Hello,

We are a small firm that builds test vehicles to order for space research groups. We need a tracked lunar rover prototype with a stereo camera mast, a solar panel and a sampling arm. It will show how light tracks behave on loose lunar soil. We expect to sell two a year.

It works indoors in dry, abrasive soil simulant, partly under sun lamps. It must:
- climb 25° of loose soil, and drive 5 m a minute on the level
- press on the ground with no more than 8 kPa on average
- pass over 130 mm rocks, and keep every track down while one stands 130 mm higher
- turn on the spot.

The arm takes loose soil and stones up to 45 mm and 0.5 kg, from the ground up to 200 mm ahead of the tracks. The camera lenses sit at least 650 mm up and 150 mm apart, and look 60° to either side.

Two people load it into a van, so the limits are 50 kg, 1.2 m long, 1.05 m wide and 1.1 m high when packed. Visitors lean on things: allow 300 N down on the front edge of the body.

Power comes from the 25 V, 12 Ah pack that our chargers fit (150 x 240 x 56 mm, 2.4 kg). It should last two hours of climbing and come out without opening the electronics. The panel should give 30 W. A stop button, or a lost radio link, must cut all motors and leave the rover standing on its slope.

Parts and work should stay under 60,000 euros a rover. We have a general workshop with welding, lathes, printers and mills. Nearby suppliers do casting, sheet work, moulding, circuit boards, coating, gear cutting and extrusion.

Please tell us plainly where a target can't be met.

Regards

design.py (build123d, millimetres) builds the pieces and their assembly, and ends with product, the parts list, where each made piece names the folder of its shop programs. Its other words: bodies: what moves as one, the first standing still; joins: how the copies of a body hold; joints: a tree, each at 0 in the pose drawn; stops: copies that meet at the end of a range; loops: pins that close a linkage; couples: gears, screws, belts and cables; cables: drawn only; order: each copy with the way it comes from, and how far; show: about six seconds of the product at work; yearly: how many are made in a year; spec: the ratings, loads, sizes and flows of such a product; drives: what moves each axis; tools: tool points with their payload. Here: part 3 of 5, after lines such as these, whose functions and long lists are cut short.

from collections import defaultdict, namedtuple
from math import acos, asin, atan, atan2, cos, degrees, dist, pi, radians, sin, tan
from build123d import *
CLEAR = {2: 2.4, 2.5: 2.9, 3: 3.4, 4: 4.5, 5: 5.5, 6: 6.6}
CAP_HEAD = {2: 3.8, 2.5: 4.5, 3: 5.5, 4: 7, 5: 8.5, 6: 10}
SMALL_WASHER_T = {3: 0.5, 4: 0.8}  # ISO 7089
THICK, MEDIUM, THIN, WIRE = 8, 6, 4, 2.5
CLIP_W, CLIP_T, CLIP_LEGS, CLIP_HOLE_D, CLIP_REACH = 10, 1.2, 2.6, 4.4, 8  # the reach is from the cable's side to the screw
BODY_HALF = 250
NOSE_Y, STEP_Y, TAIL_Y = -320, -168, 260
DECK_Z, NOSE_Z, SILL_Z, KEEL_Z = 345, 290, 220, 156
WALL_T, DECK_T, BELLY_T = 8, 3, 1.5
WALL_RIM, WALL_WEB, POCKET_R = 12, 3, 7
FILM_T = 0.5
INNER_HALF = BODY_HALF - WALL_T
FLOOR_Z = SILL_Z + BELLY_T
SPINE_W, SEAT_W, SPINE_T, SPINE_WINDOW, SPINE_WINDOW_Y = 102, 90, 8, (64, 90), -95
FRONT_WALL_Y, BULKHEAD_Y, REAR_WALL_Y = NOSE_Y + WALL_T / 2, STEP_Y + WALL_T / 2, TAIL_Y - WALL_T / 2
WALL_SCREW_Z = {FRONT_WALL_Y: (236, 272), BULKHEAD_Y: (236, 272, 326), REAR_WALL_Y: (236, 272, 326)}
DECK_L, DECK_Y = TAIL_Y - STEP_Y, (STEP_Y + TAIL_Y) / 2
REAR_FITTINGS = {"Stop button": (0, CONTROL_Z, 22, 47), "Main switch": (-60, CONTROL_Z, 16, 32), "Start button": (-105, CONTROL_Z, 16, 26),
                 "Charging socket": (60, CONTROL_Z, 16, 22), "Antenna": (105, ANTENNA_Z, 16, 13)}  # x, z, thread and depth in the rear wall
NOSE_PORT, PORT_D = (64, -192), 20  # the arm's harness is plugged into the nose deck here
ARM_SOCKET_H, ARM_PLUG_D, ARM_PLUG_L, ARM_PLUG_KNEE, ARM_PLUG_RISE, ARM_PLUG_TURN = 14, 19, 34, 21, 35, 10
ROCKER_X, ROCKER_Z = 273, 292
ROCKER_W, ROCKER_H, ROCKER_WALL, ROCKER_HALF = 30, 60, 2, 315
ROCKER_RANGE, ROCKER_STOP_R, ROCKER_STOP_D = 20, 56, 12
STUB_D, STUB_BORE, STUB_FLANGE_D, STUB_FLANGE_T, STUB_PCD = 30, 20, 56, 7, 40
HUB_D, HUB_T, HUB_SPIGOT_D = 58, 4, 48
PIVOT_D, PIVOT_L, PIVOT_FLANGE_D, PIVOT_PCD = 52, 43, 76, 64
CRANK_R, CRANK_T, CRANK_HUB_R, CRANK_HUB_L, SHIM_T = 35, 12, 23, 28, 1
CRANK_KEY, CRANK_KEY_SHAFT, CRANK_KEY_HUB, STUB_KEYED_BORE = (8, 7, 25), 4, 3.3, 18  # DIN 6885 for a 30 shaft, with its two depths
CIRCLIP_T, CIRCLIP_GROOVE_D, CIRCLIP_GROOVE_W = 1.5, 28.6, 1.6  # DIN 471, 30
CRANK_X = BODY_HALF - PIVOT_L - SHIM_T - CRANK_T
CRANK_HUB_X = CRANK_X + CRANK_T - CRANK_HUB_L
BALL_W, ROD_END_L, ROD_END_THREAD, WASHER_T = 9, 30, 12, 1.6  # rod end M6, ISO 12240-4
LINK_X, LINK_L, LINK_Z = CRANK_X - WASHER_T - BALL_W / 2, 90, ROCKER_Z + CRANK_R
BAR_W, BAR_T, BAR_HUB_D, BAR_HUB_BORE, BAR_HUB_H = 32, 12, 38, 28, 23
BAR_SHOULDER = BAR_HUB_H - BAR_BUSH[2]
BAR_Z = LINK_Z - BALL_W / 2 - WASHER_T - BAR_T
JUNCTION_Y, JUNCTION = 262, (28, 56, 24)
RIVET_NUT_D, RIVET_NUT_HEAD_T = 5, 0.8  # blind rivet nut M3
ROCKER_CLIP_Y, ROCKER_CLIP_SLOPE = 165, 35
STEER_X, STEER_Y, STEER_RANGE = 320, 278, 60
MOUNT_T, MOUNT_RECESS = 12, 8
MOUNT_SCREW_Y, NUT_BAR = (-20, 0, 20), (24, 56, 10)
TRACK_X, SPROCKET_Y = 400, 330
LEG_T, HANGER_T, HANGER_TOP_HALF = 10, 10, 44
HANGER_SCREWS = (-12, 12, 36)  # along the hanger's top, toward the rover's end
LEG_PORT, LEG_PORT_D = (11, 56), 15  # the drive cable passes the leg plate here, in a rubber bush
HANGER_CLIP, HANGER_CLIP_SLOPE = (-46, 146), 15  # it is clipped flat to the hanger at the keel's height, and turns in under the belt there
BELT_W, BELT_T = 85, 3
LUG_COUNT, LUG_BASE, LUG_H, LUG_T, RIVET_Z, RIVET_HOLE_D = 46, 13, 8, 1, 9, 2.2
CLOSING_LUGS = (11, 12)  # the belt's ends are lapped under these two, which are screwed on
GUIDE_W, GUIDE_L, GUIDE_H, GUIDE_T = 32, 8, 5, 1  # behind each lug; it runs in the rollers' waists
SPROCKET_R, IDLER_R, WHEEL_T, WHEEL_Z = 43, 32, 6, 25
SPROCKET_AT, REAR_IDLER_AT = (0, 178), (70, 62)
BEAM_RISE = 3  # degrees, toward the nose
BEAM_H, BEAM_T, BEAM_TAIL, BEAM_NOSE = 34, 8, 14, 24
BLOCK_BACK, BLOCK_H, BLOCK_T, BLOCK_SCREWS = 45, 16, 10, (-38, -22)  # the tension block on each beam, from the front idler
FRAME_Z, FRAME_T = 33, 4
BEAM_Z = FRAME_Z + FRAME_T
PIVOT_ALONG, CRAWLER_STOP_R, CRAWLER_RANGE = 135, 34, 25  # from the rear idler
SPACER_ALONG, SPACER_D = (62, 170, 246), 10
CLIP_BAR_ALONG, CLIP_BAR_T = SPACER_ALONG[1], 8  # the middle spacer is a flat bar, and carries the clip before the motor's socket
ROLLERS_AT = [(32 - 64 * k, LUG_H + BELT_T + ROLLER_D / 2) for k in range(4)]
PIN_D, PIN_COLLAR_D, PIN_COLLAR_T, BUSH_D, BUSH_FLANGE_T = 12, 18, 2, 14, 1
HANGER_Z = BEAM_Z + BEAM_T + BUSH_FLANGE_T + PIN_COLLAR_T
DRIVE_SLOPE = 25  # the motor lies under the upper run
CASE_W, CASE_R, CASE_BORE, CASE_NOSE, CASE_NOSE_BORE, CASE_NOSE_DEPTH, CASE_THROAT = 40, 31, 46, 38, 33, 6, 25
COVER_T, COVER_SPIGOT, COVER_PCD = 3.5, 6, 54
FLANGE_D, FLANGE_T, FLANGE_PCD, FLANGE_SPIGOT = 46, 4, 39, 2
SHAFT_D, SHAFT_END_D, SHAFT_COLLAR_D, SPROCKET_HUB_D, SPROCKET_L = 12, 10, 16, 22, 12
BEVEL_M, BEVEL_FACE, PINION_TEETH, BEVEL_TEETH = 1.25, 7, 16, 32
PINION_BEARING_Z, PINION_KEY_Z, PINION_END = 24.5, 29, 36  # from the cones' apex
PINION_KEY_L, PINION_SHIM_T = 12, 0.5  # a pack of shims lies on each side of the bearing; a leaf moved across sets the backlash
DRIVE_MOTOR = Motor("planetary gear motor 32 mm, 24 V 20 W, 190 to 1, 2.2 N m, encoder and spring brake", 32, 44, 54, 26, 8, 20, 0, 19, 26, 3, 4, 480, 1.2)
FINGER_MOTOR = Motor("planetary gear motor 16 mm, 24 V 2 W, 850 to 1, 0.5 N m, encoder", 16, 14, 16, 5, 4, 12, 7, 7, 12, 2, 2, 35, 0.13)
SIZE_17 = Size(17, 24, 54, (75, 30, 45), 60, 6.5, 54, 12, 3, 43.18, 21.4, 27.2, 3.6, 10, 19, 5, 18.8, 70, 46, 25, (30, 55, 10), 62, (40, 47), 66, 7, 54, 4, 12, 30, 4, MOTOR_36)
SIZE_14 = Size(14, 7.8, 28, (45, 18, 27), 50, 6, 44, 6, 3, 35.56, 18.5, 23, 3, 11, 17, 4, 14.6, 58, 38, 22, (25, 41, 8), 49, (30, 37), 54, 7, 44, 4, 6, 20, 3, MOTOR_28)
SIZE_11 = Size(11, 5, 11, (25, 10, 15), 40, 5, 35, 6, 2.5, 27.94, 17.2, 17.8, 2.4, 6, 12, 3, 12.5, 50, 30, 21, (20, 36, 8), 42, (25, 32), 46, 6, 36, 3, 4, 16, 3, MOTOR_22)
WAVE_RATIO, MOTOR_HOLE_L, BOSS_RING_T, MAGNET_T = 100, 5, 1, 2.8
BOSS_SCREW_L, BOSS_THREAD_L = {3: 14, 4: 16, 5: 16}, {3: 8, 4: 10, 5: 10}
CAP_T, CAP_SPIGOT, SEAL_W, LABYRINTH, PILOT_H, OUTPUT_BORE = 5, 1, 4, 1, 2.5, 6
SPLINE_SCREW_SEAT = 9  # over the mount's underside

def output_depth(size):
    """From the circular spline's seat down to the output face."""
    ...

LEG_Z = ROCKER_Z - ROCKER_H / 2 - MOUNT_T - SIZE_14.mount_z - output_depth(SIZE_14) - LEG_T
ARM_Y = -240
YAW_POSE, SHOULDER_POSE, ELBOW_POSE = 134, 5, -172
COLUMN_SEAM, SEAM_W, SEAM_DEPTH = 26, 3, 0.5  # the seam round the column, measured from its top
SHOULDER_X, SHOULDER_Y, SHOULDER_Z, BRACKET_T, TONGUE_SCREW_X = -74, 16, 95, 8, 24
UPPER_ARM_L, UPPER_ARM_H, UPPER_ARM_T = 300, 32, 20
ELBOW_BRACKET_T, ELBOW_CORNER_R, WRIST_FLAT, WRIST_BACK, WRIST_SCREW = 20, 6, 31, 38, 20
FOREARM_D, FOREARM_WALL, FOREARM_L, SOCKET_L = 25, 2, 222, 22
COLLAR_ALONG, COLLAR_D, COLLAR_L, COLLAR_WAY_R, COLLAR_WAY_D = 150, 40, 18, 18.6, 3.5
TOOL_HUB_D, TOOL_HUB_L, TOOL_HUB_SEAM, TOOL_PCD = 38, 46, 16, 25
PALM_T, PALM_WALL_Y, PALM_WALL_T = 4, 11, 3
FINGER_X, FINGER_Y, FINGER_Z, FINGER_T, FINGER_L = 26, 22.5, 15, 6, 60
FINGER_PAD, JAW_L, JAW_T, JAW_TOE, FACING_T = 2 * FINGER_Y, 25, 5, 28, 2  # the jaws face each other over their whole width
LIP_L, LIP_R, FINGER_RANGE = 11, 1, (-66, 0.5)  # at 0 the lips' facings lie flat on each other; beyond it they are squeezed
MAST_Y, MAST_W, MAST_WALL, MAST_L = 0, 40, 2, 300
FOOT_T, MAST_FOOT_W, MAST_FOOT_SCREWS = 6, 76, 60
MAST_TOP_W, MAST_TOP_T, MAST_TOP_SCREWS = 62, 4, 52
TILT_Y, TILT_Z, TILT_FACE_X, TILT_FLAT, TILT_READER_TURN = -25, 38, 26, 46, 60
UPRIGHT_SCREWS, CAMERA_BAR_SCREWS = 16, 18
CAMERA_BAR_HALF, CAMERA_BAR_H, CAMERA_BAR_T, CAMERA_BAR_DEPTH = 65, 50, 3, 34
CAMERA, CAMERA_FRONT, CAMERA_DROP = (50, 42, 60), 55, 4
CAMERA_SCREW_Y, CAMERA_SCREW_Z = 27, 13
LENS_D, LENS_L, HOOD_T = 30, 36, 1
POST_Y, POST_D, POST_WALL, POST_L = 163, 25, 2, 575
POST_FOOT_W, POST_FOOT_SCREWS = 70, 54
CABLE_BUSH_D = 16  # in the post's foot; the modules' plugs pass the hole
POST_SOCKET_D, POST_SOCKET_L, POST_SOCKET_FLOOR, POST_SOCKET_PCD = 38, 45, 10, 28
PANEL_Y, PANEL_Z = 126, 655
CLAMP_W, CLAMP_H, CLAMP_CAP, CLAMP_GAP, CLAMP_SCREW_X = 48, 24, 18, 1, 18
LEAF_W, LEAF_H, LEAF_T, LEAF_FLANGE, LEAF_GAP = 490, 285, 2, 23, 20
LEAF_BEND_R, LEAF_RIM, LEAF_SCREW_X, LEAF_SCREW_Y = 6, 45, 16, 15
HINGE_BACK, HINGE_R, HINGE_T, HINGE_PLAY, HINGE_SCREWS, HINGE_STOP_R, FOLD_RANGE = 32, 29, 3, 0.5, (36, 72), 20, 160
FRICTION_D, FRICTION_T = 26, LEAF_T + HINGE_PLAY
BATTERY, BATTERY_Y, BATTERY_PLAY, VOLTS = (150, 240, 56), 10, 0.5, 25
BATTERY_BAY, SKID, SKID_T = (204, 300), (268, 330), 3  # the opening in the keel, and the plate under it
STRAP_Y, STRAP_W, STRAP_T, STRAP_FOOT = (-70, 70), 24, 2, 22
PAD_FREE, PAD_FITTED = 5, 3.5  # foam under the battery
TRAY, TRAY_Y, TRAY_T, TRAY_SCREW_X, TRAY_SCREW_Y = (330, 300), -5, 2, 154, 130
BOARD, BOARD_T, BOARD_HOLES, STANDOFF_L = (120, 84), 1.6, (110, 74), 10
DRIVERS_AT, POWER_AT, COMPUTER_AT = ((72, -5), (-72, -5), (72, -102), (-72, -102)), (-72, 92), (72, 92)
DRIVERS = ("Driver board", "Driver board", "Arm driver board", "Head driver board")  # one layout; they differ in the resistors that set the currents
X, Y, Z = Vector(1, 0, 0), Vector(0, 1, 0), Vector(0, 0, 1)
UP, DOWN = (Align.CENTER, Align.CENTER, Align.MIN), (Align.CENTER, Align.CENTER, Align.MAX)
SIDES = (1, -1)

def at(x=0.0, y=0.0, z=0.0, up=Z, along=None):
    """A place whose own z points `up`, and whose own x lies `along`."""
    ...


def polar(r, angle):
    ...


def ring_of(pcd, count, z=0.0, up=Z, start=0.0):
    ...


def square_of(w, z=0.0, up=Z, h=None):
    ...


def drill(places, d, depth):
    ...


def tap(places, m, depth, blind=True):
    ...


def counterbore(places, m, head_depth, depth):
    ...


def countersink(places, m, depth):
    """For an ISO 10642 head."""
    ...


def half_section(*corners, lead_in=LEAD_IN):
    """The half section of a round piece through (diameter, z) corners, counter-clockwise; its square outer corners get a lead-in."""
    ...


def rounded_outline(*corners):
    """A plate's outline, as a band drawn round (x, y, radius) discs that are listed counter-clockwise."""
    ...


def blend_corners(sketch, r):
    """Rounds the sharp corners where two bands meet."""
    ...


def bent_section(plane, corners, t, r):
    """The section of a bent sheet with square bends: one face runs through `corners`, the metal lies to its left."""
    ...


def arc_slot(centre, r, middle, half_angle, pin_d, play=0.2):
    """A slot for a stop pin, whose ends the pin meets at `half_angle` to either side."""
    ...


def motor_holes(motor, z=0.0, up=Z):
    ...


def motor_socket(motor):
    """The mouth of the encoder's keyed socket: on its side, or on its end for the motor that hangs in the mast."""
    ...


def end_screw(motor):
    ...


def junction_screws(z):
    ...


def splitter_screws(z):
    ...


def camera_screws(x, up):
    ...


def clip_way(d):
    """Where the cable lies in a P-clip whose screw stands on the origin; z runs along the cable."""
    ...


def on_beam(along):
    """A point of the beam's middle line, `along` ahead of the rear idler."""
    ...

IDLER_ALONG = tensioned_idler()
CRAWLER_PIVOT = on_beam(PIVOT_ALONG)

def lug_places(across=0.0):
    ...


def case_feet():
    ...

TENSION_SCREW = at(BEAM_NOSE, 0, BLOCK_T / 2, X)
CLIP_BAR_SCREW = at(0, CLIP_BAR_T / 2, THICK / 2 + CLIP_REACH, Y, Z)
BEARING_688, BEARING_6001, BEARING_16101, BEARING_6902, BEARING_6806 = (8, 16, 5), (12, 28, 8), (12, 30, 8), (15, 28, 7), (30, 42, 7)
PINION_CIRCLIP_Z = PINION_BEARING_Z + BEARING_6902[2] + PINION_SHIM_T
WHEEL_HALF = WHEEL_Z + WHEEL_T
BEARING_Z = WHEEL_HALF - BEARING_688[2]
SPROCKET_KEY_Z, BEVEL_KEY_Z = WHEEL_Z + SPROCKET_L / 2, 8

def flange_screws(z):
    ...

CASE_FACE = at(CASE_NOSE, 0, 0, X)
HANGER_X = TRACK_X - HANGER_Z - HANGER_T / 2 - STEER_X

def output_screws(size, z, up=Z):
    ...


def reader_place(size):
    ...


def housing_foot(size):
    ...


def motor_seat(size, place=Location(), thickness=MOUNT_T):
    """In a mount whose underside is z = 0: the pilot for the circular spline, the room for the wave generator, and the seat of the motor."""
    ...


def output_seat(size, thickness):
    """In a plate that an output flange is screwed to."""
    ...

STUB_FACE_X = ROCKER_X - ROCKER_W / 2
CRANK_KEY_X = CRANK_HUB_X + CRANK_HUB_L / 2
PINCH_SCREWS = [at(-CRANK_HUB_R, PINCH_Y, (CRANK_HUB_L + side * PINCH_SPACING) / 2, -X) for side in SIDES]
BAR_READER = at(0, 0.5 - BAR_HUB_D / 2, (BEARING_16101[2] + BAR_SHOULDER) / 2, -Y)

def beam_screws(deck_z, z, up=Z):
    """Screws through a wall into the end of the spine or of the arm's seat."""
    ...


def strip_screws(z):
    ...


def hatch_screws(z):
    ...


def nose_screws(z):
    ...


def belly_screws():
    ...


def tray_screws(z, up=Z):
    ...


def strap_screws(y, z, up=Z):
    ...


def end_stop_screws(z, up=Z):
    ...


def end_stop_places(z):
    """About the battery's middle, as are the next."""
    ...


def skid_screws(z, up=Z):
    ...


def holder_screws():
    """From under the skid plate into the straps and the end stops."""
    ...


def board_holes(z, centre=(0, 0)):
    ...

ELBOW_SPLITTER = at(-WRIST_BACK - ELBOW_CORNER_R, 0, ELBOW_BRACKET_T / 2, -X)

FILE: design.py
def make_elbow_bracket():
    """About the elbow's axis: x toward the tool."""
    with BuildPart() as bracket:
        extrude(rounded_outline((0, 0, SIZE_14.housing_d / 2), (-WRIST_BACK, WRIST_SCREW, ELBOW_CORNER_R), (-WRIST_BACK, -WRIST_SCREW, ELBOW_CORNER_R)), amount=ELBOW_BRACKET_T)
        drill([at(up=-Z)], SIZE_14.pilot_d, PILOT_H + 0.5)
        tap([ELBOW_SPLITTER * hole for hole in splitter_screws(0)], 3, 7)
        counterbore(output_screws(SIZE_14, ELBOW_BRACKET_T), 4, 6, ELBOW_BRACKET_T)
        drill([at(-WRIST_BACK, side * WRIST_SCREW, ELBOW_BRACKET_T) for side in SIDES], CLEAR[4], ELBOW_BRACKET_T)
    return bracket.part


def make_wrist_mount():
    r = SIZE_11.housing_d / 2
    with BuildPart() as mount:
        extrude(rounded_outline((0, 0, r), (1 - r, 1 - WRIST_FLAT, 1), (r - 1, 1 - WRIST_FLAT, 1)), amount=MOUNT_T)
        motor_seat(SIZE_11)
        tap([at(side * WRIST_SCREW, -WRIST_FLAT, MOUNT_T / 2, -Y) for side in SIDES], 4, 11.5)
    return mount.part


FOREARM_FLANGE_T = 5


def make_forearm_flange():
    socket, top = FOREARM_D + 0.1, FOREARM_FLANGE_T + SOCKET_L
    with BuildPart() as flange:
        revolve(half_section((SIZE_11.pilot_d, 0), (SIZE_11.flange_d, 0), (SIZE_11.flange_d, FOREARM_FLANGE_T), (29.5, FOREARM_FLANGE_T), (29.5, top), (socket, top), (socket, FOREARM_FLANGE_T), (SIZE_11.pilot_d, FOREARM_FLANGE_T)), Axis.Z)
        drill(output_screws(SIZE_11, FOREARM_FLANGE_T), CLEAR[3], FOREARM_FLANGE_T)
    return flange.part


def make_tube(d, wall, length):
    with BuildPart() as tube:
        Cylinder(d / 2, length, align=UP)
        Hole(d / 2 - wall)
    return tube.part


def make_cable_collar():
    with BuildPart() as collar:
        revolve(half_section((FOREARM_D + 0.1, 0), (COLLAR_D, 0), (COLLAR_D, COLLAR_L), (FOREARM_D + 0.1, COLLAR_L), lead_in=1), Axis.Z)
        tap([at(COLLAR_D / 2, 0, COLLAR_L / 2, X)], 3, 9, blind=False)
        drill([at(0, side * COLLAR_WAY_R, COLLAR_L) for side in SIDES], COLLAR_WAY_D, COLLAR_L)  # open at the rim: the fingers' leads snap in from the side
    return collar.part


def make_tool_hub():
    """z = 0 is the tool face."""
    socket, top, root = FOREARM_D + 0.1, -TOOL_HUB_L, TOOL_HUB_D - 2 * SEAM_DEPTH
    seam = [(TOOL_HUB_D, -TOOL_HUB_SEAM - SEAM_W), (root, -TOOL_HUB_SEAM - SEAM_W), (root, -TOOL_HUB_SEAM), (TOOL_HUB_D, -TOOL_HUB_SEAM)]
    with BuildPart() as hub:
        revolve(half_section((socket, top), (30, top), (30, top + 10), (TOOL_HUB_D, top + 20), *seam, (TOOL_HUB_D, 0), (12, 0), (12, top + SOCKET_L), (socket, top + SOCKET_L)), Axis.Z)
        tap(ring_of(TOOL_PCD, 4, start=45), 3, 8)
    return hub.part


def finger_place(side):
    """The face of a finger's motor, in the palm's frame."""
    return at(side * FINGER_X, side * PALM_WALL_Y, FINGER_Z, -side * Y, side * X)


def make_palm():
    r, reach, wall = TOOL_HUB_D / 2, FINGER_X + 9, PALM_WALL_Y + PALM_WALL_T
    with BuildPart() as palm:
        extrude(rounded_outline((0, 0, r), (3 - reach, wall - 3, 3), (-reach, -wall, 0), (0, 0, r), (reach - 3, 3 - wall, 3), (reach, wall, 0)), amount=PALM_T)
        with Locations(*((side * FINGER_X, side * (wall - PALM_WALL_T / 2)) for side in SIDES)):
            Box(18, PALM_WALL_T, FINGER_Z + 9, align=UP)
        drill(ring_of(TOOL_PCD, 4, PALM_T, start=45), CLEAR[3], PALM_T)
        for side in SIDES:
            drill([finger_place(side)], FINGER_MOTOR.pilot, PALM_WALL_T)
            drill([finger_place(side) * hole for hole in motor_holes(FINGER_MOTOR)], CLEAR[2], PALM_WALL_T)
    return palm.part


LIP = Pos(FACING_T + LIP_R - FINGER_X, FINGER_L - LIP_R)
JAW = LIP * Pos(0, -LIP_L) * Rot(0, 0, JAW_TOE)


def make_finger():
    """X points away from the other finger, y toward the tip. The jaw reaches across the hand: a flat lip for soil and chips, and behind it a slanted face for stones."""
    disc = lambda place, r: (*tuple(place.position)[:2], r)
    knuckle, tip, bend, heel = (8, FINGER_L / 2, 4), disc(LIP, LIP_R), disc(JAW, LIP_R), disc(JAW * Pos(JAW_T / 2 - LIP_R, -JAW_L), JAW_T / 2)
    with BuildPart() as finger:
        extrude(blend_corners(rounded_outline((0, 0, 7), knuckle) + rounded_outline(knuckle, tip, bend, heel), 6.5), amount=FINGER_T)
        extrude(rounded_outline(heel, tip, bend), amount=FINGER_PAD)
        Hole(FINGER_MOTOR.shaft / 2)
        tap([at(8, 0, FINGER_T / 2, X)], 3, 7, blind=False)
    return finger.part


def make_facing(length):
    with BuildPart() as facing:
        Box(length, FINGER_PAD, FACING_T, align=UP)
    return facing.part


# ================================================================ mast and head
def make_mast_foot():
    with BuildPart() as foot:
        with BuildSketch():
            RectangleRounded(MAST_FOOT_W, MAST_FOOT_W, 4)
        extrude(amount=FOOT_T)
        Hole(PORT_D / 2)
        drill(square_of(MAST_FOOT_SCREWS, FOOT_T), CLEAR[5], FOOT_T)
    return foot.part


MAST_PORT_Z = MAST_L - 80


def make_mast_tube():
    with BuildPart() as tube:
        with BuildSketch():
            RectangleRounded(MAST_W, MAST_W, 4)
            RectangleRounded(MAST_W - 2 * MAST_WALL, MAST_W - 2 * MAST_WALL, 4 - MAST_WALL, mode=Mode.SUBTRACT)
        extrude(amount=MAST_L)
        drill([at(0, MAST_W / 2, MAST_PORT_Z, Y)], PORT_D, MAST_WALL)  # the head's leads enter here
    return tube.part


def make_mast_top():
    with BuildPart() as top:
        with BuildSketch():
            RectangleRounded(MAST_TOP_W, MAST_TOP_W, 3)
        extrude(amount=MAST_TOP_T)
        Hole(16)
        drill(square_of(MAST_TOP_SCREWS, MAST_TOP_T), CLEAR[3], MAST_TOP_T)
    return top.part


def make_pan_mount():
    with BuildPart() as mount:
        with BuildSketch():
            RectangleRounded(MAST_TOP_W, MAST_TOP_W, 3)
        extrude(amount=MOUNT_T)
        motor_seat(SIZE_11)
        tap(square_of(MAST_TOP_SCREWS, MOUNT_T), 3, MOUNT_T, blind=False)
    return mount.part


def upright_screws(z, up=Z):
    return [at(TILT_FACE_X + BRACKET_T / 2, TILT_Y + side * UPRIGHT_SCREWS / 2, z, up) for side in SIDES]


def make_pan_plate():
    edge = TILT_FACE_X + BRACKET_T / 2
    with BuildPart() as plate:
        extrude(rounded_outline((0, 0, SIZE_11.flange_d / 2), (edge, TILT_Y - 12, 6), (edge, TILT_Y + 12, 6)), amount=BRACKET_T)
        output_seat(SIZE_11, BRACKET_T)
        drill(upright_screws(BRACKET_T), CLEAR[4], BRACKET_T)
    return plate.part


def make_tilt_upright():
    """About the tilt axis: y up."""
    foot = BRACKET_T - TILT_Z
    with BuildPart() as upright:
        extrude(rounded_outline((0, 0, SIZE_11.flange_d / 2), (-16, foot, 0), (16, foot, 0)), amount=BRACKET_T)
        output_seat(SIZE_11, BRACKET_T)
        tap([at(side * UPRIGHT_SCREWS / 2, foot, BRACKET_T / 2, -Y) for side in SIDES], 4, 9.5)
    return upright.part


def make_tilt_mount():
    """X points where the cameras look."""
    with BuildPart() as mount:
        extrude(rounded_outline((0, 0, SIZE_11.housing_d / 2), (TILT_FLAT - 2, -14, 2), (TILT_FLAT - 2, 14, 2)), amount=MOUNT_T)
        motor_seat(SIZE_11)
        tap([at(TILT_FLAT, side * CAMERA_BAR_SCREWS / 2, MOUNT_T / 2, X) for side in SIDES], 4, 9.5)
    return mount.part


TILT_SEAT_X = TILT_FACE_X - output_depth(SIZE_11)


def camera_bar_screws():
    return [at(TILT_SEAT_X - SIZE_11.mount_z - MOUNT_T / 2, -TILT_FLAT - CAMERA_BAR_T, side * CAMERA_BAR_SCREWS / 2, -Y) for side in SIDES]


def make_camera_bar():
    """In the tilt axis' frame."""
    t, half, front, top = CAMERA_BAR_T, CAMERA_BAR_HALF, -TILT_FLAT - CAMERA_BAR_T, CAMERA_BAR_H / 2
    back, fold = front + CAMERA_BAR_DEPTH, top - 2 * t - 1
    with BuildPart() as bar:
        extrude(bent_section(Plane.XY.offset(-top), [(-half, back), (-half, front), (half, front), (half, back)], t, t), amount=top + fold, dir=Z)
        extrude(bent_section(Plane.YZ, [(front + 24, top), (front, top), (front, 0)], t, t), amount=half - 2 * t - 1, both=True)
        drill(camera_bar_screws(), CLEAR[4], t)
        for side in SIDES:
            drill(camera_screws(side * half, side * X), CLEAR[3], t)
    return bar.part


def make_camera_hood():
    """Covers the top and the outer side of a camera; x points outward."""
    w, depth, h = CAMERA
    side, top = w / 2, h / 2 - CAMERA_DROP
    with BuildPart() as hood:
        extrude(bent_section(Plane.XZ, [(-side, top), (side, top), (side, top - h)], HOOD_T, HOOD_T), amount=depth / 2, both=True)
        drill([at(side + HOOD_T, j * (CAMERA_FRONT - depth / 2 - CAMERA_SCREW_Y), k * CAMERA_SCREW_Z, X) for j in SIDES for k in SIDES], CLEAR[3], HOOD_T)
    return hood.part


# ================================================================ solar panel
def make_post_foot():
    with BuildPart() as foot:
        with BuildSketch():
            RectangleRounded(POST_FOOT_W, POST_FOOT_W, 4)
        extrude(amount=FOOT_T)
        Hole(CABLE_BUSH_D / 2)
        drill(square_of(POST_FOOT_SCREWS, FOOT_T), CLEAR[5], FOOT_T)
        countersink(ring_of(POST_SOCKET_PCD, 4, 0, -Z), 4, FOOT_T)
    return foot.part


def socket_set_screws(r):
    return [at(*polar(r, angle), POST_SOCKET_L - 12, Vector(polar(1, angle)), Z) for angle in (45, 135)]


def make_post_socket():
    bore = POST_D + 0.1
    with BuildPart() as socket:
        revolve(half_section((CABLE_BUSH_D + 0.5, 0), (POST_SOCKET_D, 0), (POST_SOCKET_D, POST_SOCKET_L), (bore, POST_SOCKET_L), (bore, POST_SOCKET_FLOOR), (CABLE_BUSH_D + 0.5, POST_SOCKET_FLOOR), lead_in=0.5), Axis.Z)
        tap(ring_of(POST_SOCKET_PCD, 4, 0, -Z), 4, 7)
        tap(socket_set_screws(POST_SOCKET_D / 2), 5, 8, blind=False)
    return socket.part


def clamp_screws(y):
    return [at(side * CLAMP_SCREW_X, y, -CLAMP_H / 2, Y) for side in SIDES]


def leaf_screws(y, z, up=Z):
    """Through a flange of the lower leaf, whose back lies on `y`, into a clamp block."""
    return [at(side * LEAF_SCREW_X, y + LEAF_SCREW_Y, z, up) for side in SIDES]


def clamp_half(front, rear):
    """About the post's axis; the top is z = 0."""
    with BuildSketch() as outline:
        with Locations((0, (front + rear) / 2)):
            RectangleRounded(CLAMP_W, rear - front, 2)
        Circle(POST_D / 2, mode=Mode.SUBTRACT)
    extrude(outline.sketch, amount=-CLAMP_H)


def make_clamp_block():
    with BuildPart() as block:
        clamp_half(PANEL_Y + LEAF_BEND_R + 1 - POST_Y, -CLAMP_GAP / 2)
        tap(clamp_screws(-CLAMP_GAP / 2), 5, 10)
        tap(leaf_screws(PANEL_Y - POST_Y, 0), 4, 9.5)
    return block.part


def make_clamp_cap():
    with BuildPart() as cap:
        clamp_half(CLAMP_GAP / 2, CLAMP_CAP)
        drill(clamp_screws(CLAMP_CAP), CLEAR[5], CLAMP_CAP)
    return cap.part


def hinge_screws(x, up, way):
    """In a leaf's frame; `way` is 1 on the upper leaf and -1 on the lower."""
    return [at(x, LEAF_SCREW_Y, way * (z - LEAF_GAP / 2 - LEAF_H / 2), up) for z in HINGE_SCREWS]


def leaf_half(way):
    return LEAF_W / 2 - HINGE_PLAY * (way > 0)

def make_leaf(way):
    """A pan: the back of its face lies on y = 0, its flanges point to +y. The upper one has none along the fold."""
    half, top, relief = leaf_half(way), LEAF_H / 2, LEAF_BEND_R + LEAF_T + 1
    low, ends = (-top, (1,)) if way > 0 else (relief - top, SIDES)
    window = LEAF_W / 2 - 1.5 * LEAF_RIM
    with BuildPart() as leaf:
        extrude(bent_section(Plane.XY.offset(low), [(-half, LEAF_FLANGE), (-half, -LEAF_T), (half, -LEAF_T), (half, LEAF_FLANGE)], LEAF_T, LEAF_BEND_R), amount=top - relief - low, dir=Z)
        for end in ends:
            extrude(bent_section(Plane.YZ, [(LEAF_FLANGE, end * top), (-LEAF_T, end * top), (-LEAF_T, end * (top - 2 * relief))][::end], LEAF_T, LEAF_BEND_R), amount=half - relief, both=True)
        with BuildSketch(Plane.XZ):  # windows behind the module
            with GridLocations(window + LEAF_RIM, 0, 2, 1):
                RectangleRounded(window, LEAF_H - 2 * LEAF_RIM, 20)
        extrude(amount=LEAF_T, mode=Mode.SUBTRACT)
        for side in SIDES:
            drill(hinge_screws(side * half, side * X, way), CLEAR[4], LEAF_T)
            if way < 0:
                drill(leaf_screws(0, side * top, side * Z), CLEAR[4], LEAF_T)
    return leaf.part


HINGE_STOP = polar(HINGE_STOP_R, FOLD_RANGE / 2)


def hinge_plate(way, outline):
    """About the fold's axis: x rearward, y up."""
    extrude(outline, amount=HINGE_T)
    drill([at(LEAF_SCREW_Y - HINGE_BACK, way * z, HINGE_T) for z in HINGE_SCREWS], CLEAR[4], HINGE_T)
    drill([at(z=HINGE_T)], 6.2, HINGE_T)


def make_lower_hinge_plate():
    """The head of the upper plate's stop screw runs in its slot."""
    with BuildPart() as plate:
        hinge_plate(-1, rounded_outline((0, 0, HINGE_R), (LEAF_SCREW_Y - HINGE_BACK, -HINGE_SCREWS[-1], 8)))
        extrude(arc_slot((0, 0), HINGE_STOP_R, 0, FOLD_RANGE / 2, CAP_HEAD[5], play=0.8), amount=HINGE_T, mode=Mode.SUBTRACT)
    return plate.part


def make_upper_hinge_plate():
    screw_x = LEAF_SCREW_Y - HINGE_BACK
    with BuildPart() as plate:
        hinge_plate(1, rounded_outline((0, 0, FRICTION_D / 2), (*HINGE_STOP, 9), (screw_x, HINGE_SCREWS[1], 8), (screw_x, HINGE_SCREWS[0], 8)))
        drill([at(*HINGE_STOP, HINGE_T)], 5.1, HINGE_T)
    return plate.part


# ================================================================ putting it together
PLACES, BODIES = defaultdict(list), defaultdict(list, frame=[])
JOINS, JOINTS, STOPS, LOOPS, COUPLES, DRIVES, CABLES = [], [], [], [], [], [], []
SOCKETS, READERS = {}, {}  # where the leads of each axis end, z pointing out
BEAMS, CLIPS = {}, {}  # of each rocker; where each P-clip holds its cable
CAP, BUTTON, SUNK, SET = "ISO4762", "ISO7380", "ISO10642", "ISO4026"
SCREW_NAMES = {CAP: "Cap screw", BUTTON: "Button screw", SUNK: "Countersunk screw", SET: "Set screw"}


def point(place):
    return [round(v, 4) for v in place.position]


def heading(place, way=Z):
    return [round(v, 6) + 0.0 for v in (place * Pos(way)).position - place.position]


class Bench:
    """A group that is built aside: its frame, the body it belongs to, and its steps."""

    def __init__(self, name, frame, body, steps=None):
        self.name, self.frame, self.body, self.steps = name, frame, body, [] if steps is None else steps

    def moved(self, place=Location(), body=None):
        """The same group, worked on in another frame or on another body."""
        return Bench(self.name, self.frame * place, body or self.body, self.steps)

    def lay(self, piece, place, body=None):
        PLACES[piece].append(self.frame * place)
        copy = f"{piece}-{len(PLACES[piece])}"
        BODIES[body or self.body].append(copy)
        return copy

    def step(self, copies, way, travel=40):
        self.steps.append({"put": list(copies), "from": heading(self.frame, way), "travel": travel})

    def led_in(self, *moves):
        """The last step's way is not straight: its moves, from the place outward."""
        self.steps[-1] = {"put": self.steps[-1]["put"], "path": [[round(v, 3) for v in heading(self.frame, move)] for move in moves]}

    def put(self, piece, place=Location(), way=None, travel=40, body=None):
        """One copy, which comes along its own z unless `way` says otherwise."""
        return self.put_all(piece, [place], way, travel, body)[0]

    def put_all(self, piece, places, way=None, travel=40, body=None):
        copies, ways = [self.lay(piece, place, body) for place in places], defaultdict(list)
        for copy, place in zip(copies, places):
            ways[tuple(way or heading(place))].append(copy)
        for direction, alike in ways.items():
            self.step(alike, Vector(direction), travel)
        return copies

    def screws(self, standard, m, length, places, body=None, travel=None):
        return self.put_all(f"{SCREW_NAMES[standard]} M{m}x{length}", places, travel=travel or length + 4, body=body)

    def take(self, group, way, travel=60):
        self.steps.append({"group": group.name, "steps": group.steps})
        self.step(["@" + group.name], way, travel)

    def bearing(self, kind, place, inner, outer, way):
        rings = self.lay(f"{kind} inner ring", place, inner), self.lay(f"{kind} outer ring", place, outer)
        self.step(rings, way)
        return rings

    def gear_motor(self, axis, kind, motor, place, shaft_body):
        SOCKETS[axis] = self.frame * place * motor_socket(motor)
        parts = [self.lay(f"{kind} {part}", place) for part in ("gearhead", "can", "encoder")] + [self.lay(f"{kind} shaft", place, shaft_body)]
        self.step(parts, Vector(heading(place)))
        return parts[1], parts[-1]

    def p_clip(self, name, d, place, m, length, piece=None):
        """`place` is the seat of its screw."""
        CLIPS[name] = self.frame * place * clip_way(d)
        self.put(piece or f"P-clip {d}", place, travel=12)
        self.put(f"Washer M{m}", place * Pos(0, 0, CLIP_LEGS), travel=12)
        self.screws(BUTTON, m, length, [place * Pos(0, 0, CLIP_LEGS + SMALL_WASHER_T[m])])

    def hinge(self, name, on, moves, place=Location(), **more):
        JOINTS.append({"name": name, "type": "hinge", "on": on, "moves": moves, "at": point(self.frame * place), "axis": heading(self.frame * place), **more})


def join(a, b, how):
    # Dowels and keys that are listed as pressed are push fits with retaining compound, and every screw without a lock nut takes thread locker
    JOINS.append([a, b, how])


def lock(screws, shaft):
    """Thread locker on the screws that turn with a shaft."""
    for screw in screws:
        join(screw, shaft, "glue")


def joint_gear(name, size, frame, case, output, turn=0, housing=None):
    """Housing, output bearing, seal, output shaft, angle sensor and the two splines of a joint."""
    gear, no, foot = Bench(name + " gear", frame, case), size.no, housing_foot(size)
    barrel = gear.put(housing or f"Housing {no}")
    gear.bearing(f"Crossed roller bearing {no}", Pos(0, 0, -size.seat - size.bearing[2]), output, case, -Z)
    cap = gear.put(f"Bearing cap {no}", Pos(0, 0, foot), -Z)
    join(gear.put(f"Lip seal {no}", Pos(0, 0, foot - CAP_T), -Z), cap, "press")
    gear.screws(SUNK, 3, 12, ring_of(size.cap_pcd, 6, foot - CAP_T, -Z))
    driven = gear.moved(Rot(0, 0, turn), output)
    driven.put(f"Output shaft {no}", way=-Z)
    disc = driven.put(f"Clamp disc {no}")
    join(driven.put(f"Magnet ring {no}", Pos(0, 0, 0.5 - size.seat)), disc, "glue")
    gear.flexspline = driven.put(f"Flexspline {no}")
    driven.put(f"Boss ring {no}", Pos(0, 0, size.boss_t - size.cup_l))
    driven.screws(CAP, size.boss_m, BOSS_SCREW_L[size.boss_m], ring_of(size.boss_pcd, 6, size.boss_t + BOSS_RING_T - size.cup_l))
    gear.put(f"Circular spline {no}")
    gear.put(f"Angle reader {no}", reader_place(size))
    READERS[name] = frame * reader_place(size) * Pos(0, 0, 4)
    return gear


def joint_drive(bench, name, size, gear, on, moves, limits, speed, turn=0, kind=None, **more):
    """Fits motor, wave generator and gear to the mount that lies in `bench`, whose frame is the joint's."""
    motor, rotor, face = size.motor, name + " rotor", size.mount_z + MOUNT_T
    case, shaft = bench.gear_motor(name, kind or f"Motor {motor.d}", motor, Pos(0, 0, face) * Rot(0, 0, turn), rotor)
    bench.screws(CAP, motor.screw, 8, motor_holes(motor, size.mount_z + MOUNT_RECESS, -Z))
    wave = bench.put(f"Wave generator {size.no}", Rot(0, 0, turn), -Z, body=rotor)
    washer = SMALL_WASHER_T[end_screw(motor)]
    bench.put(f"Washer M{end_screw(motor)}", at(up=-Z), body=rotor)
    lock(bench.screws(CAP, end_screw(motor), 8, [at(z=-washer, up=-Z)], rotor), shaft)
    bench.take(gear, -Z)
    bench.screws(CAP, size.spline_m, 20, ring_of(size.spline_pcd, size.spline_screws, size.mount_z + SPLINE_SCREW_SEAT))
    bench.hinge(name, on, moves, range=list(limits), **more)
    bench.hinge(rotor, bench.body, rotor)
    COUPLES.append({"follows": rotor, "drive": name, "ratio": -WAVE_RATIO if bench.body == on else WAVE_RATIO, "between": [wave, gear.flexspline], "unit": True})
    DRIVES.append({"joint": name, "by": [case, shaft], "rated": size.rated, "peak": size.peak, "speed": speed, "brake": "brake" in motor.name})


def crawler_wheel(crawler, name, centre, idler, axle="Roller axle", turn=0):
    """A road roller or an idler, shut in between its bearings, which spacer rings hold on the axle's shoulders."""
    wheel = Bench(name, crawler.frame * Pos(*centre), name)
    rims = [hub := wheel.put("Idler hub" if idler else "Road roller")]
    if idler:
        rims = wheel.put_all("Idler disc", [at(z=side * WHEEL_Z, up=side * Z) for side in SIDES])
        for disc in rims:
            join(disc, hub, "glue")
    wheel.put(axle, Rot(0, 0, turn), travel=90, body=crawler.body)
    for side in SIDES:
        join(wheel.bearing("Bearing 688", at(z=side * BEARING_Z, up=side * Z), crawler.body, name, side * Z)[1], hub, "press")
        wheel.put("Long spacer ring" if axle == "Tension axle" else "Spacer ring", at(z=side * WHEEL_HALF, up=side * Z), body=crawler.body)
    wheel.hinge(name, crawler.body, name)
    wheel.rim = rims[0]
    return wheel


def case_cover(drive, side, turning, spindle):
    face = at(z=side * CASE_W / 2, up=side * Z)
    cover = Bench(f"{drive.name} cover {side:+}", drive.frame * face, drive.body)
    lid = cover.put("Case cover")
    inner, outer = cover.bearing("Bearing 6001", Pos(0, 0, -COVER_SPIGOT), turning, drive.body, -Z)
    join(outer, lid, "press")
    join(inner, spindle, "press")
    drive.take(cover, side * Z)
    drive.screws(SUNK, 3, 10, [face * hole for hole in ring_of(COVER_PCD, 3, COVER_T, start=60)])


def crawler_drive(crawler, corner):
    """The gear case with shaft, bevel pair, motor and sprockets. The second cover goes on last, once the mesh is seen to be right and the case is greased."""
    turning, pinion_body = corner + " sprocket", corner + " pinion"
    drive = Bench(corner + " drive", crawler.frame * Pos(*SPROCKET_AT) * Rot(0, 0, 180 + DRIVE_SLOPE), crawler.body)
    drive.put("Gear case")
    shaft = Bench(corner + " shaft", drive.frame, turning)
    spindle = shaft.put("Sprocket shaft")
    join(shaft.put("Key 4x4x10", Pos(SHAFT_D / 2 - 2.5, 0, BEVEL_KEY_Z), X), spindle, "press")
    wheel = shaft.put("Bevel wheel")
    drive.take(shaft, Z, 70)
    case_cover(drive, 1, turning, spindle)
    head = Bench(corner + " pinion", drive.frame * CASE_FACE * Pos(0, 0, -CASE_NOSE), pinion_body)
    pinion = head.put("Bevel pinion")
    head.put("Pinion shim", Pos(0, 0, PINION_BEARING_Z - PINION_SHIM_T))
    join(head.bearing("Bearing 6902", Pos(0, 0, PINION_BEARING_Z), pinion_body, crawler.body, Z)[0], pinion, "press")
    head.put("Pinion shim", Pos(0, 0, PINION_CIRCLIP_Z - PINION_SHIM_T))
    join(head.put("Circlip 15", Pos(0, 0, PINION_CIRCLIP_Z)), pinion, "snap")
    drive.take(head, X)
    motor = Bench(corner + " motor", drive.frame * CASE_FACE, crawler.body)
    motor.put("Motor flange")
    case, output = motor.gear_motor(turning, "Drive motor", DRIVE_MOTOR, Pos(0, 0, FLANGE_T), pinion_body)  # its socket faces down, inside the belt's loop
    motor.screws(BUTTON, 3, 10, motor_holes(DRIVE_MOTOR, -FLANGE_SPIGOT, -Z))
    join(motor.put(f"Key 2x2x{PINION_KEY_L}", Pos(DRIVE_MOTOR.shaft / 2 - 1.2, 0, PINION_KEY_Z - CASE_NOSE), X, 4, pinion_body), output, "press")
    drive.take(motor, X)
    drive.screws(CAP, 3, 10, [CASE_FACE * hole for hole in flange_screws(FLANGE_T)], travel=140)
    case_cover(drive, -1, turning, spindle)
    drive.sprockets = []
    for side in SIDES:
        join(drive.put("Key 3x3x8", Pos(SHAFT_END_D / 2 - 1.8, 0, side * SPROCKET_KEY_Z), X, body=turning), spindle, "press")
        drive.sprockets.append(drive.put("Sprocket", at(z=side * WHEEL_Z, up=side * Z), body=turning))
        drive.put("Large washer M4", at(z=side * (WHEEL_Z + SPROCKET_L), up=side * Z), body=turning)
        lock(drive.screws(CAP, 4, 10, [at(z=side * (WHEEL_Z + SPROCKET_L + 1), up=side * Z)], turning), spindle)
    drive.hinge(turning, crawler.body, turning)
    motor.hinge(pinion_body, crawler.body, pinion_body)
    COUPLES.append({"follows": pinion_body, "drive": turning, "ratio": -BEVEL_TEETH / PINION_TEETH, "between": [pinion, wheel]})
    DRIVES.append({"joint": turning, "by": [case, output], "rated": 4, "peak": 8, "speed": 120, "brake": True})
    return drive


def crawler_belt(crawler):
    """Guides, mesh and lugs are riveted into an open length, which is wrapped round the wheels with the front idler let back and closed by two screwed lugs."""
    track = Bench(crawler.name + " belt", crawler.frame, crawler.body)
    belt, inside, on_lug = track.put("Mesh belt"), at(z=-BELT_T, up=-Z), Pos(0, 0, LUG_T)
    lugs = lambda closing, across=0: [place for k, place in enumerate(lug_places(across)) if (k in CLOSING_LUGS) == closing]
    holes = lambda closing: [place for side in SIDES for place in lugs(closing, side * RIVET_Z)]
    track.put_all("Belt guide", [place * inside for place in lugs(False)], Z, 70)
    track.put_all("Lug", lugs(False), travel=20)
    track.put_all("Rivet", [place * on_lug for place in holes(False)], travel=20)
    crawler.steps += [{"group": track.name, "steps": track.steps}, {"put": ["@" + track.name], "in_place": "wound"}]
    crawler.put_all("Belt guide", [place * inside for place in lugs(True)], Z, 80)
    crawler.put_all("Lug", lugs(True), travel=20)
    crawler.screws(CAP, 2, 8, [place * on_lug for place in holes(True)])
    for place in holes(True):
        under = crawler.moved(place * inside)
        under.put("Nut M2", Pos(0, 0, GUIDE_T))
        under.led_in(7 * Z, 80 * Y * (1 if heading(place * inside, Y)[2] * place.position.Z > 0 else -1))
    return belt


def crawler_unit(corner, side, end):
    """One crawler with its hanger; the hanger stands on the side toward the body."""
    frame = Location(Plane.YZ) * Pos(end * SPROCKET_Y, 0, side * TRACK_X)
    crawler, leg, inward = Bench(corner + " crawler", frame, corner + " crawler"), corner + " leg", -side
    beam = lambda s: at(*REAR_IDLER_AT, s * BEAM_Z, s * Z, Vector(polar(1, 180 - BEAM_RISE)))
    drive = crawler_drive(crawler, corner)
    wheels = [crawler_wheel(crawler, f"{corner} roller {k + 1}", centre, False) for k, centre in enumerate(ROLLERS_AT)] + [crawler_wheel(crawler, corner + " rear idler", REAR_IDLER_AT, True)]
    front = crawler_wheel(crawler, corner + " front idler", on_beam(IDLER_ALONG), True, "Tension axle", 180 - BEAM_RISE)
    beams, block = {}, lambda s: beam(s) * Pos(round(IDLER_ALONG), 0, BEAM_T)
    for s in (-1, 1):
        crawler.put("Side frame", Pos(0, 0, s * (FRAME_Z + FRAME_T / 2) - FRAME_T / 2), s * Z)
        beams[s] = crawler.put("Beam", beam(s))
        if s < 0:
            crawler.put_all("Frame spacer", [Pos(*on_beam(along)) for along in SPACER_ALONG if along != CLIP_BAR_ALONG])
            bar = Pos(*on_beam(CLIP_BAR_ALONG)) * Rot(0, 90 + 90 * inward, 0)
            crawler.put("Clip bar", bar, Z)
            crawler.p_clip(corner + " bar", THICK, bar * CLIP_BAR_SCREW, 4, 10)
            for wheel in (*wheels, front):
                crawler.take(wheel, Z, 100)
            crawler.put_all("Case spacer", [Pos(*foot, -FRAME_Z) for foot in case_feet()])
            crawler.take(drive, Z, 100)
            crawler.put_all("Case spacer", [Pos(*foot, CASE_W / 2) for foot in case_feet()])
        crawler.screws(CAP, 5, 25, [at(*foot, s * BEAM_Z, s * Z) for foot in case_feet()])
        crawler.screws(CAP, 4, 16, [beam(s) * at(x, 0, BEAM_T - 4) for x in (0, *SPACER_ALONG)])
        crawler.screws(CAP, 4, 12, [at(*centre, s * BEAM_Z, s * Z) for centre in ROLLERS_AT])
        join(crawler.put("Pivot bush", at(*CRAWLER_PIVOT, s * (BEAM_Z + BEAM_T), s * Z)), beams[s], "press")
        crawler.put("Tension block", block(s))
        crawler.screws(CAP, 4, 12, [block(s) * at(x, 0, BLOCK_T - 4.5) for x in BLOCK_SCREWS])
    belt = crawler_belt(crawler)
    crawler.screws(CAP, 4, 35, [block(s) * TENSION_SCREW for s in SIDES])
    dowel = crawler.put("Dowel 6x20", beam(inward) * Pos(PIVOT_ALONG - CRAWLER_STOP_R, 0))
    join(dowel, beams[inward], "press")
    pivot = crawler.moved(at(*CRAWLER_PIVOT, 0, inward * Z), leg)
    pivot.put("Pivot pin", travel=110)
    hanger = crawler.put("Hanger", Pos(0, 0, inward * (HANGER_Z + HANGER_T / 2) - HANGER_T / 2), inward * Z, body=leg)
    crawler.moved(body=leg).p_clip(corner + " hanger", THICK, at(*HANGER_CLIP, inward * (HANGER_Z + HANGER_T), inward * Z, Vector(polar(1, HANGER_CLIP_SLOPE - 90))), 4, 12)
    for face in (at(z=HANGER_Z + HANGER_T), at(z=PIN_COLLAR_T - HANGER_Z - 0.2, up=-Z)):
        pivot.put("Large washer M6", face)
        pivot.screws(BUTTON, 6, 12, [face * Pos(0, 0, WASHER_T)])
    crawler.hinge(corner + " pitch", leg, crawler.body, Pos(*CRAWLER_PIVOT), range=[-CRAWLER_RANGE, CRAWLER_RANGE], holds_by="load")  # the ground sets it
    STOPS.extend({"joint": corner + " pitch", "at": s * CRAWLER_RANGE, "between": [dowel, hanger]} for s in SIDES)
    COUPLES.extend({"follows": wheel.name, "drive": corner + " sprocket", "between": [wheel.rim, drive.sprockets[k % 2]], "belt": belt} for k, wheel in enumerate((*wheels, front)))
    return crawler


def corner_unit(rover, corner, side, end, rocker):
    """Steering unit, leg and crawler."""
    name, leg, top = corner + " steering", corner + " leg", ROCKER_Z - ROCKER_H / 2
    frame = at(side * STEER_X, end * STEER_Y, top - MOUNT_T - SIZE_14.mount_z, along=side * X)
    unit = Bench(name, frame, rocker)
    unit.put("Steering mount", Pos(0, 0, SIZE_14.mount_z))
    joint_drive(unit, name, SIZE_14, joint_gear(name, SIZE_14, frame * Rot(0, 0, 180 * (side == end)), rocker, leg), rocker, leg, (-STEER_RANGE, STEER_RANGE), 20, -90 * side * end, "Steering motor")
    under = -output_depth(SIZE_14) - LEG_T
    plate = unit.put("Leg plate", at(z=under + LEG_T * (side != end), up=side * end * Z), -Z, body=leg)
    unit.screws(CAP, 4, 16, output_screws(SIZE_14, under, -Z), leg)
    join(unit.put("Leg bush", Pos(LEG_PORT[0], side * end * LEG_PORT[1], under + LEG_T), body=leg), plate, "press")
    rover.put("Nut bar", Pos(side * ROCKER_X, end * STEER_Y, top + ROCKER_WALL), end * Y, 80, rocker)
    rover.take(unit, -Z, 120)
    rover.screws(CAP, 5, 25, [at(side * ROCKER_X, end * STEER_Y + y, top - MOUNT_T, -Z) for y in MOUNT_SCREW_Y], rocker)
    rover.take(crawler_unit(corner, side, end), side * X, 150)
    rover.screws(CAP, 5, 20, [at(side * (STEER_X + HANGER_X), end * (SPROCKET_Y + y), LEG_Z + LEG_T) for y in HANGER_SCREWS], leg)
    box = rover.moved(Pos(side * ROCKER_X, end * JUNCTION_Y, top + ROCKER_H), rocker)
    for nut in box.put_all("Rivet nut M3", junction_screws(0)):
        join(nut, BEAMS[rocker], "crimp")
    box.put("Junction box", Pos(0, 0, RIVET_NUT_HEAD_T))
    box.screws(CAP, 3, 14, junction_screws(RIVET_NUT_HEAD_T + 4))
    flank = rover.moved(at(side * (ROCKER_X + ROCKER_W / 2), end * ROCKER_CLIP_Y, ROCKER_Z, side * X, -Z) * Rot(0, 0, side * end * ROCKER_CLIP_SLOPE), rocker)
    join(flank.put("Rivet nut M3"), BEAMS[rocker], "crimp")
    flank.p_clip(corner + " rocker", THICK, Pos(0, 0, RIVET_NUT_HEAD_T), 3, 12, "Harness clip")


def body_frame(rover):
    """Walls, spine and side plates."""
    walls = {y: at(0, y, 0, up, along) for y, up, along in ((BULKHEAD_Y, -Y, X), (FRONT_WALL_Y, -Y, X), (REAR_WALL_Y, Y, -X))}
    rover.put("Bulkhead", walls[BULKHEAD_Y])
    rover.put("Arm seat", Pos(0, 0, NOSE_Z - DECK_T - SPINE_T))
    rover.screws(CAP, 3, 12, [walls[BULKHEAD_Y] * hole for hole in beam_screws(NOSE_Z, -WALL_T / 2, -Z)])
    spine = rover.put("Spine", Pos(0, 0, DECK_Z - DECK_T - SPINE_T))
    rover.put("Front wall", walls[FRONT_WALL_Y])
    rear = rover.put("Rear wall", walls[REAR_WALL_Y])
    for y, wall in walls.items():
        rover.screws(SUNK, 3, 12, [wall * hole for hole in beam_screws(NOSE_Z if y == FRONT_WALL_Y else DECK_Z, WALL_T / 2)])
    plates = {}
    for side, name in ((1, "Left side plate"), (-1, "Right side plate")):
        plates[side] = rover.put(name, at(side * (BODY_HALF - WALL_T / 2) - WALL_T / 2, up=X), side * X)
        rover.screws(SUNK, 3, 12, [at(side * BODY_HALF, y, z, side * X) for y, heights in WALL_SCREW_Z.items() for z in heights])
        join(rover.put("Flank blanket", at(side * (BODY_HALF + FILM_T / 2) - FILM_T / 2, up=X), side * X), plates[side], "glue")  # double-sided tape, which peels off to reach the screws
    join(rover.put("Rear blanket", walls[REAR_WALL_Y] * Pos(0, 0, WALL_T / 2)), rear, "glue")
    return spine, plates


def suspension(rover, spine, plates):
    """Rockers, cranks, links and the differencing bar."""
    bar = Bench("differencing bar", Pos(0, LINK_L, BAR_Z), "differencing bar")
    lever = bar.put("Differencing bar")
    join(bar.put("Bar bush", Pos(0, 0, BAR_SHOULDER)), lever, "press")
    join(bar.put("Bar post", body="frame"), spine, "press")
    bar.put("Bar magnet", Pos(0, 0, BEARING_16101[2]), -Z, body="frame")
    join(bar.bearing("Bearing 16101", Location(), "frame", bar.body, -Z)[1], lever, "press")
    bar.put("Thick washer M6", at(up=-Z), body="frame")
    bar.screws(BUTTON, 6, 12, [at(z=-3, up=-Z)], "frame")
    bar.put("Bar reader", BAR_READER)
    READERS[bar.body] = bar.frame * BAR_READER * Pos(0, 0, 4)
    rover.take(bar, -Z)
    bar.hinge(bar.body, "frame", bar.body)
    for side, hand in ((1, "left"), (-1, "right")):
        body, link = hand + " rocker", hand + " link"
        axle = rover.moved(at(0, 0, ROCKER_Z, side * X, Z))
        pivot = Bench(hand + " pivot", axle.frame * Pos(0, 0, INNER_HALF) * Rot(0, 0, 30), "frame")
        housing = pivot.put("Pivot housing")
        for z, way in ((WALL_T - BEARING_6806[2], Z), (WALL_T - PIVOT_L + BEARING_6806[2], -Z), (WALL_T - PIVOT_L, -Z)):
            join(pivot.bearing("Bearing 6806", Pos(0, 0, z), body, "frame", way)[1], housing, "press")
            if way is Z:  # the sleeve follows the outer bearing, and keeps the inner rings apart
                pivot.put("Pivot sleeve", at(z=z, up=-Z), body=body)
        axle.take(pivot, -Z, 30)
        axle.screws(CAP, 4, 12, ring_of(PIVOT_PCD, 6, INNER_HALF - 6, -Z, start=30))
        axle.led_in(-50 * Z, -200 * X)
        dowel = rover.put("Dowel 12x24", at(side * (INNER_HALF - 1), ROCKER_STOP_R, ROCKER_Z, side * X))
        join(dowel, plates[side], "press")
        turning = axle.moved(body=body)
        stub = turning.put("Stub axle", Pos(0, 0, STUB_FACE_X), travel=100)
        turning.put("Shim ring", Pos(0, 0, CRANK_X + CRANK_T), -Z)
        join(turning.put("Key 8x7x25", Pos(STUB_D / 2 - CRANK_KEY_SHAFT, 0, CRANK_KEY_X), X, 10), stub, "press")
        hub = turning.moved(Pos(0, 0, CRANK_HUB_X))
        join(hub.put("Crank", way=-Z), stub, "clamp")
        join(hub.put("Circlip 30", Pos(0, 0, -CIRCLIP_T), -Z), stub, "snap")
        hub.screws(CAP, 6, 35, PINCH_SCREWS)
        beam = rover.moved(at(side * ROCKER_X, 0, ROCKER_Z, side * X, side * Y), body)
        rocker = BEAMS[body] = beam.put("Rocker")
        turning.put("Rocker hub", Pos(0, 0, STUB_FACE_X + ROCKER_WALL) * Rot(0, 0, 30))
        beam.screws(CAP, 4, 40, ring_of(STUB_PCD, 6, ROCKER_W / 2 + 0.2 + HUB_T))
        join(turning.put("Harness grommet", Pos(0, 0, STUB_FACE_X)), stub, "press")
        rod = Bench(link, Pos(side * LINK_X, 0, LINK_Z), link)
        rod.put("Link rod", at(0, ROD_END_L - ROD_END_THREAD, 0, -Y))
        for y, way, along, carrier in ((0, -Y, Z, body), (LINK_L, Y, X, bar.body)):
            eye = at(0, y, 0, way, along)
            rod.put("Thin nut M6", eye * Pos(0, 0, -ROD_END_L - 3))
            rod.step([rod.lay("Rod end", eye), rod.lay("Rod end ball", eye, carrier)], way)
        rover.put("Washer M6", at(side * CRANK_X, 0, LINK_Z, -side * X), body=body)
        rover.put("Washer M6", Pos(side * LINK_X, LINK_L, BAR_Z + BAR_T), body=bar.body)
        rover.take(rod, Z)
        rover.screws(CAP, 6, 20, [at(side * (LINK_X - BALL_W / 2), 0, LINK_Z, -side * X)], body)
        rover.screws(CAP, 6, 20, [at(side * LINK_X, LINK_L, LINK_Z + BALL_W / 2)], bar.body)
        rover.hinge(body, "frame", body, at(0, 0, ROCKER_Z, X), range=[-ROCKER_RANGE, ROCKER_RANGE], holds_by="load")  # the ground sets it
        STOPS.extend({"joint": body, "at": s * ROCKER_RANGE, "between": [rocker, dowel]} for s in SIDES)
        JOINTS.append({"name": link, "type": "ball", "on": body, "moves": link, "at": [side * LINK_X, 0, LINK_Z], "axis": [0, 1, 0]})
        LOOPS.append({"between": [link, bar.body], "type": "ball", "at": [side * LINK_X, LINK_L, LINK_Z], "axis": [0, 0, 1]})


ARM_PLUG_FRAME = Pos(*NOSE_PORT, NOSE_Z) * Rot(0, 0, ARM_PLUG_TURN)


def decks(rover):
    rover.put("Deck", Pos(0, 0, DECK_Z - DECK_T))
    nose = rover.put("Nose deck", Pos(0, 0, NOSE_Z - DECK_T))
    rover.screws(SUNK, 3, 10, strip_screws(DECK_Z) + nose_screws(NOSE_Z))
    join(rover.put("Top blanket", travel=220), nose, "glue")
    rover.step([rover.lay(piece, ARM_PLUG_FRAME) for piece in ("Arm socket", "Arm plug")], Z, 80)
    rover.put("Panel nut M20", at(*NOSE_PORT, NOSE_Z - DECK_T, -Z), travel=150)
    for piece, (x, z, thread, _) in REAR_FITTINGS.items():
        rover.put(piece, at(x, TAIL_Y, z, Y, -X), travel=60)
        rover.put(f"Panel nut M{thread}", at(x, TAIL_Y - WALL_WEB, z, -Y), travel=50)


def belly_unit(rover):
    """The belly with the boards. No lead is on them yet: all are plugged in from above, through the open hatches."""
    belly = Bench("belly", Location(), "frame")
    floor = belly.put("Belly")
    for nut in belly.put_all("Clinch nut M4", [Pos(0, BATTERY_Y) * hole for hole in skid_screws(KEEL_Z + BELLY_T)]):
        join(nut, floor, "press")
    tray = Bench("tray", Pos(0, 0, FLOOR_Z), "frame")
    sheet = tray.put("Tray")
    centres = (*DRIVERS_AT, POWER_AT, COMPUTER_AT)
    for part in tray.put_all("Clinch nut M4", tray_screws(TRAY_T)) + tray.put_all("Standoff M3x10", [hole for centre in centres for hole in board_holes(0, centre)], -Z):
        join(part, sheet, "press")
    for piece, (x, y) in zip(DRIVERS, DRIVERS_AT):
        tray.put(piece, Pos(x, y, STANDOFF_L) * Rot(0, 0, 180 * (x < 0)))
    tray.put("Power board", Pos(*POWER_AT, STANDOFF_L))
    tray.put("Computer", Pos(*COMPUTER_AT, STANDOFF_L))
    tray.screws(CAP, 3, 6, [hole for centre in centres for hole in board_holes(STANDOFF_L + BOARD_T, centre)])
    belly.take(tray, Z)
    belly.screws(BUTTON, 4, 8, tray_screws(SILL_Z, -Z))
    rover.take(belly, -Z, 150)
    rover.screws(BUTTON, 3, 8, belly_screws())


def battery_unit(rover):
    """The battery on its skid plate, which goes in and comes out from below by itself."""
    pack = Bench("battery", Pos(0, BATTERY_Y, KEEL_Z - SKID_T), "frame")
    plate = pack.put("Skid plate")
    for pad in pack.put_all("Battery pad", [Pos(0, y, SKID_T) for y in STRAP_Y]):
        join(pad, plate, "glue")
    pack.put("Battery", Pos(0, 0, SKID_T + PAD_FITTED), travel=80)
    holders = [("Battery strap", Pos(0, y, SKID_T), strap_screws(0, STRAP_T), Z) for y in STRAP_Y]
    holders += [("End stop", place, end_stop_screws(STRAP_T), side * Y) for side, place in zip(SIDES, end_stop_places(SKID_T))]
    for k, (piece, place, holes, way) in enumerate(holders):
        holder = Bench(f"battery holder {k + 1}", pack.frame * place, "frame")
        sheet = holder.put(piece)
        for nut in holder.put_all("Clinch nut M4", holes):
            join(nut, sheet, "press")
        pack.take(holder, way, 80)
    pack.screws(SUNK, 4, 8, holder_screws())
    rover.take(pack, -Z, 80)
    rover.moved(pack.frame).screws(SUNK, 4, 8, skid_screws(0, -Z))


def hatches(rover):
    """They close the body last; each is lifted a little and drawn out to its side."""
    for side in SIDES:
        frame = Pos(0, DECK_Y, DECK_Z - DECK_T) * Rot(0, 0, 90 - 90 * side)
        hatch = rover.put("Hatch", frame)
        rover.led_in(6 * Z, side * BODY_HALF * X)
        rover.screws(SUNK, 3, 10, [frame * hole for hole in hatch_screws(DECK_T)])
        join(rover.put("Deck blanket", at(z=DECK_Z + FILM_T * (side < 0), up=side * Z, along=side * X)), hatch, "glue")  # tape, which peels off
        rover.led_in(3 * Z, side * (BODY_HALF + 10) * X)


YAW_FRAME = Pos(0, ARM_Y, NOSE_Z) * Rot(0, 0, YAW_POSE - 90)
SHOULDER_FRAME = YAW_FRAME * at(SHOULDER_X, SHOULDER_Y - output_depth(SIZE_17), SHOULDER_Z, -Y) * Rot(0, 0, SHOULDER_POSE)
ELBOW_FRAME = SHOULDER_FRAME * Pos(UPPER_ARM_L, 0, SIZE_17.mount_z - SIZE_14.mount_z)
FOREARM_FRAME = ELBOW_FRAME * Rot(0, 0, ELBOW_POSE) * at(z=-output_depth(SIZE_14), up=-Z)
WRIST_FRAME = FOREARM_FRAME * at(SIZE_11.mount_z + MOUNT_T / 2 - WRIST_BACK, 0, ELBOW_BRACKET_T + WRIST_FLAT, -X, -Y)
HAND_FRAME = WRIST_FRAME * at(z=-output_depth(SIZE_11), up=-Z)
TOOL_FRAME = HAND_FRAME * Pos(0, 0, FOREARM_FLANGE_T + FOREARM_L + TOOL_HUB_L - SOCKET_L)
UNPARKED = {"shoulder": 85, "elbow": 170}  # the arm is raised from the deck before it turns or grips
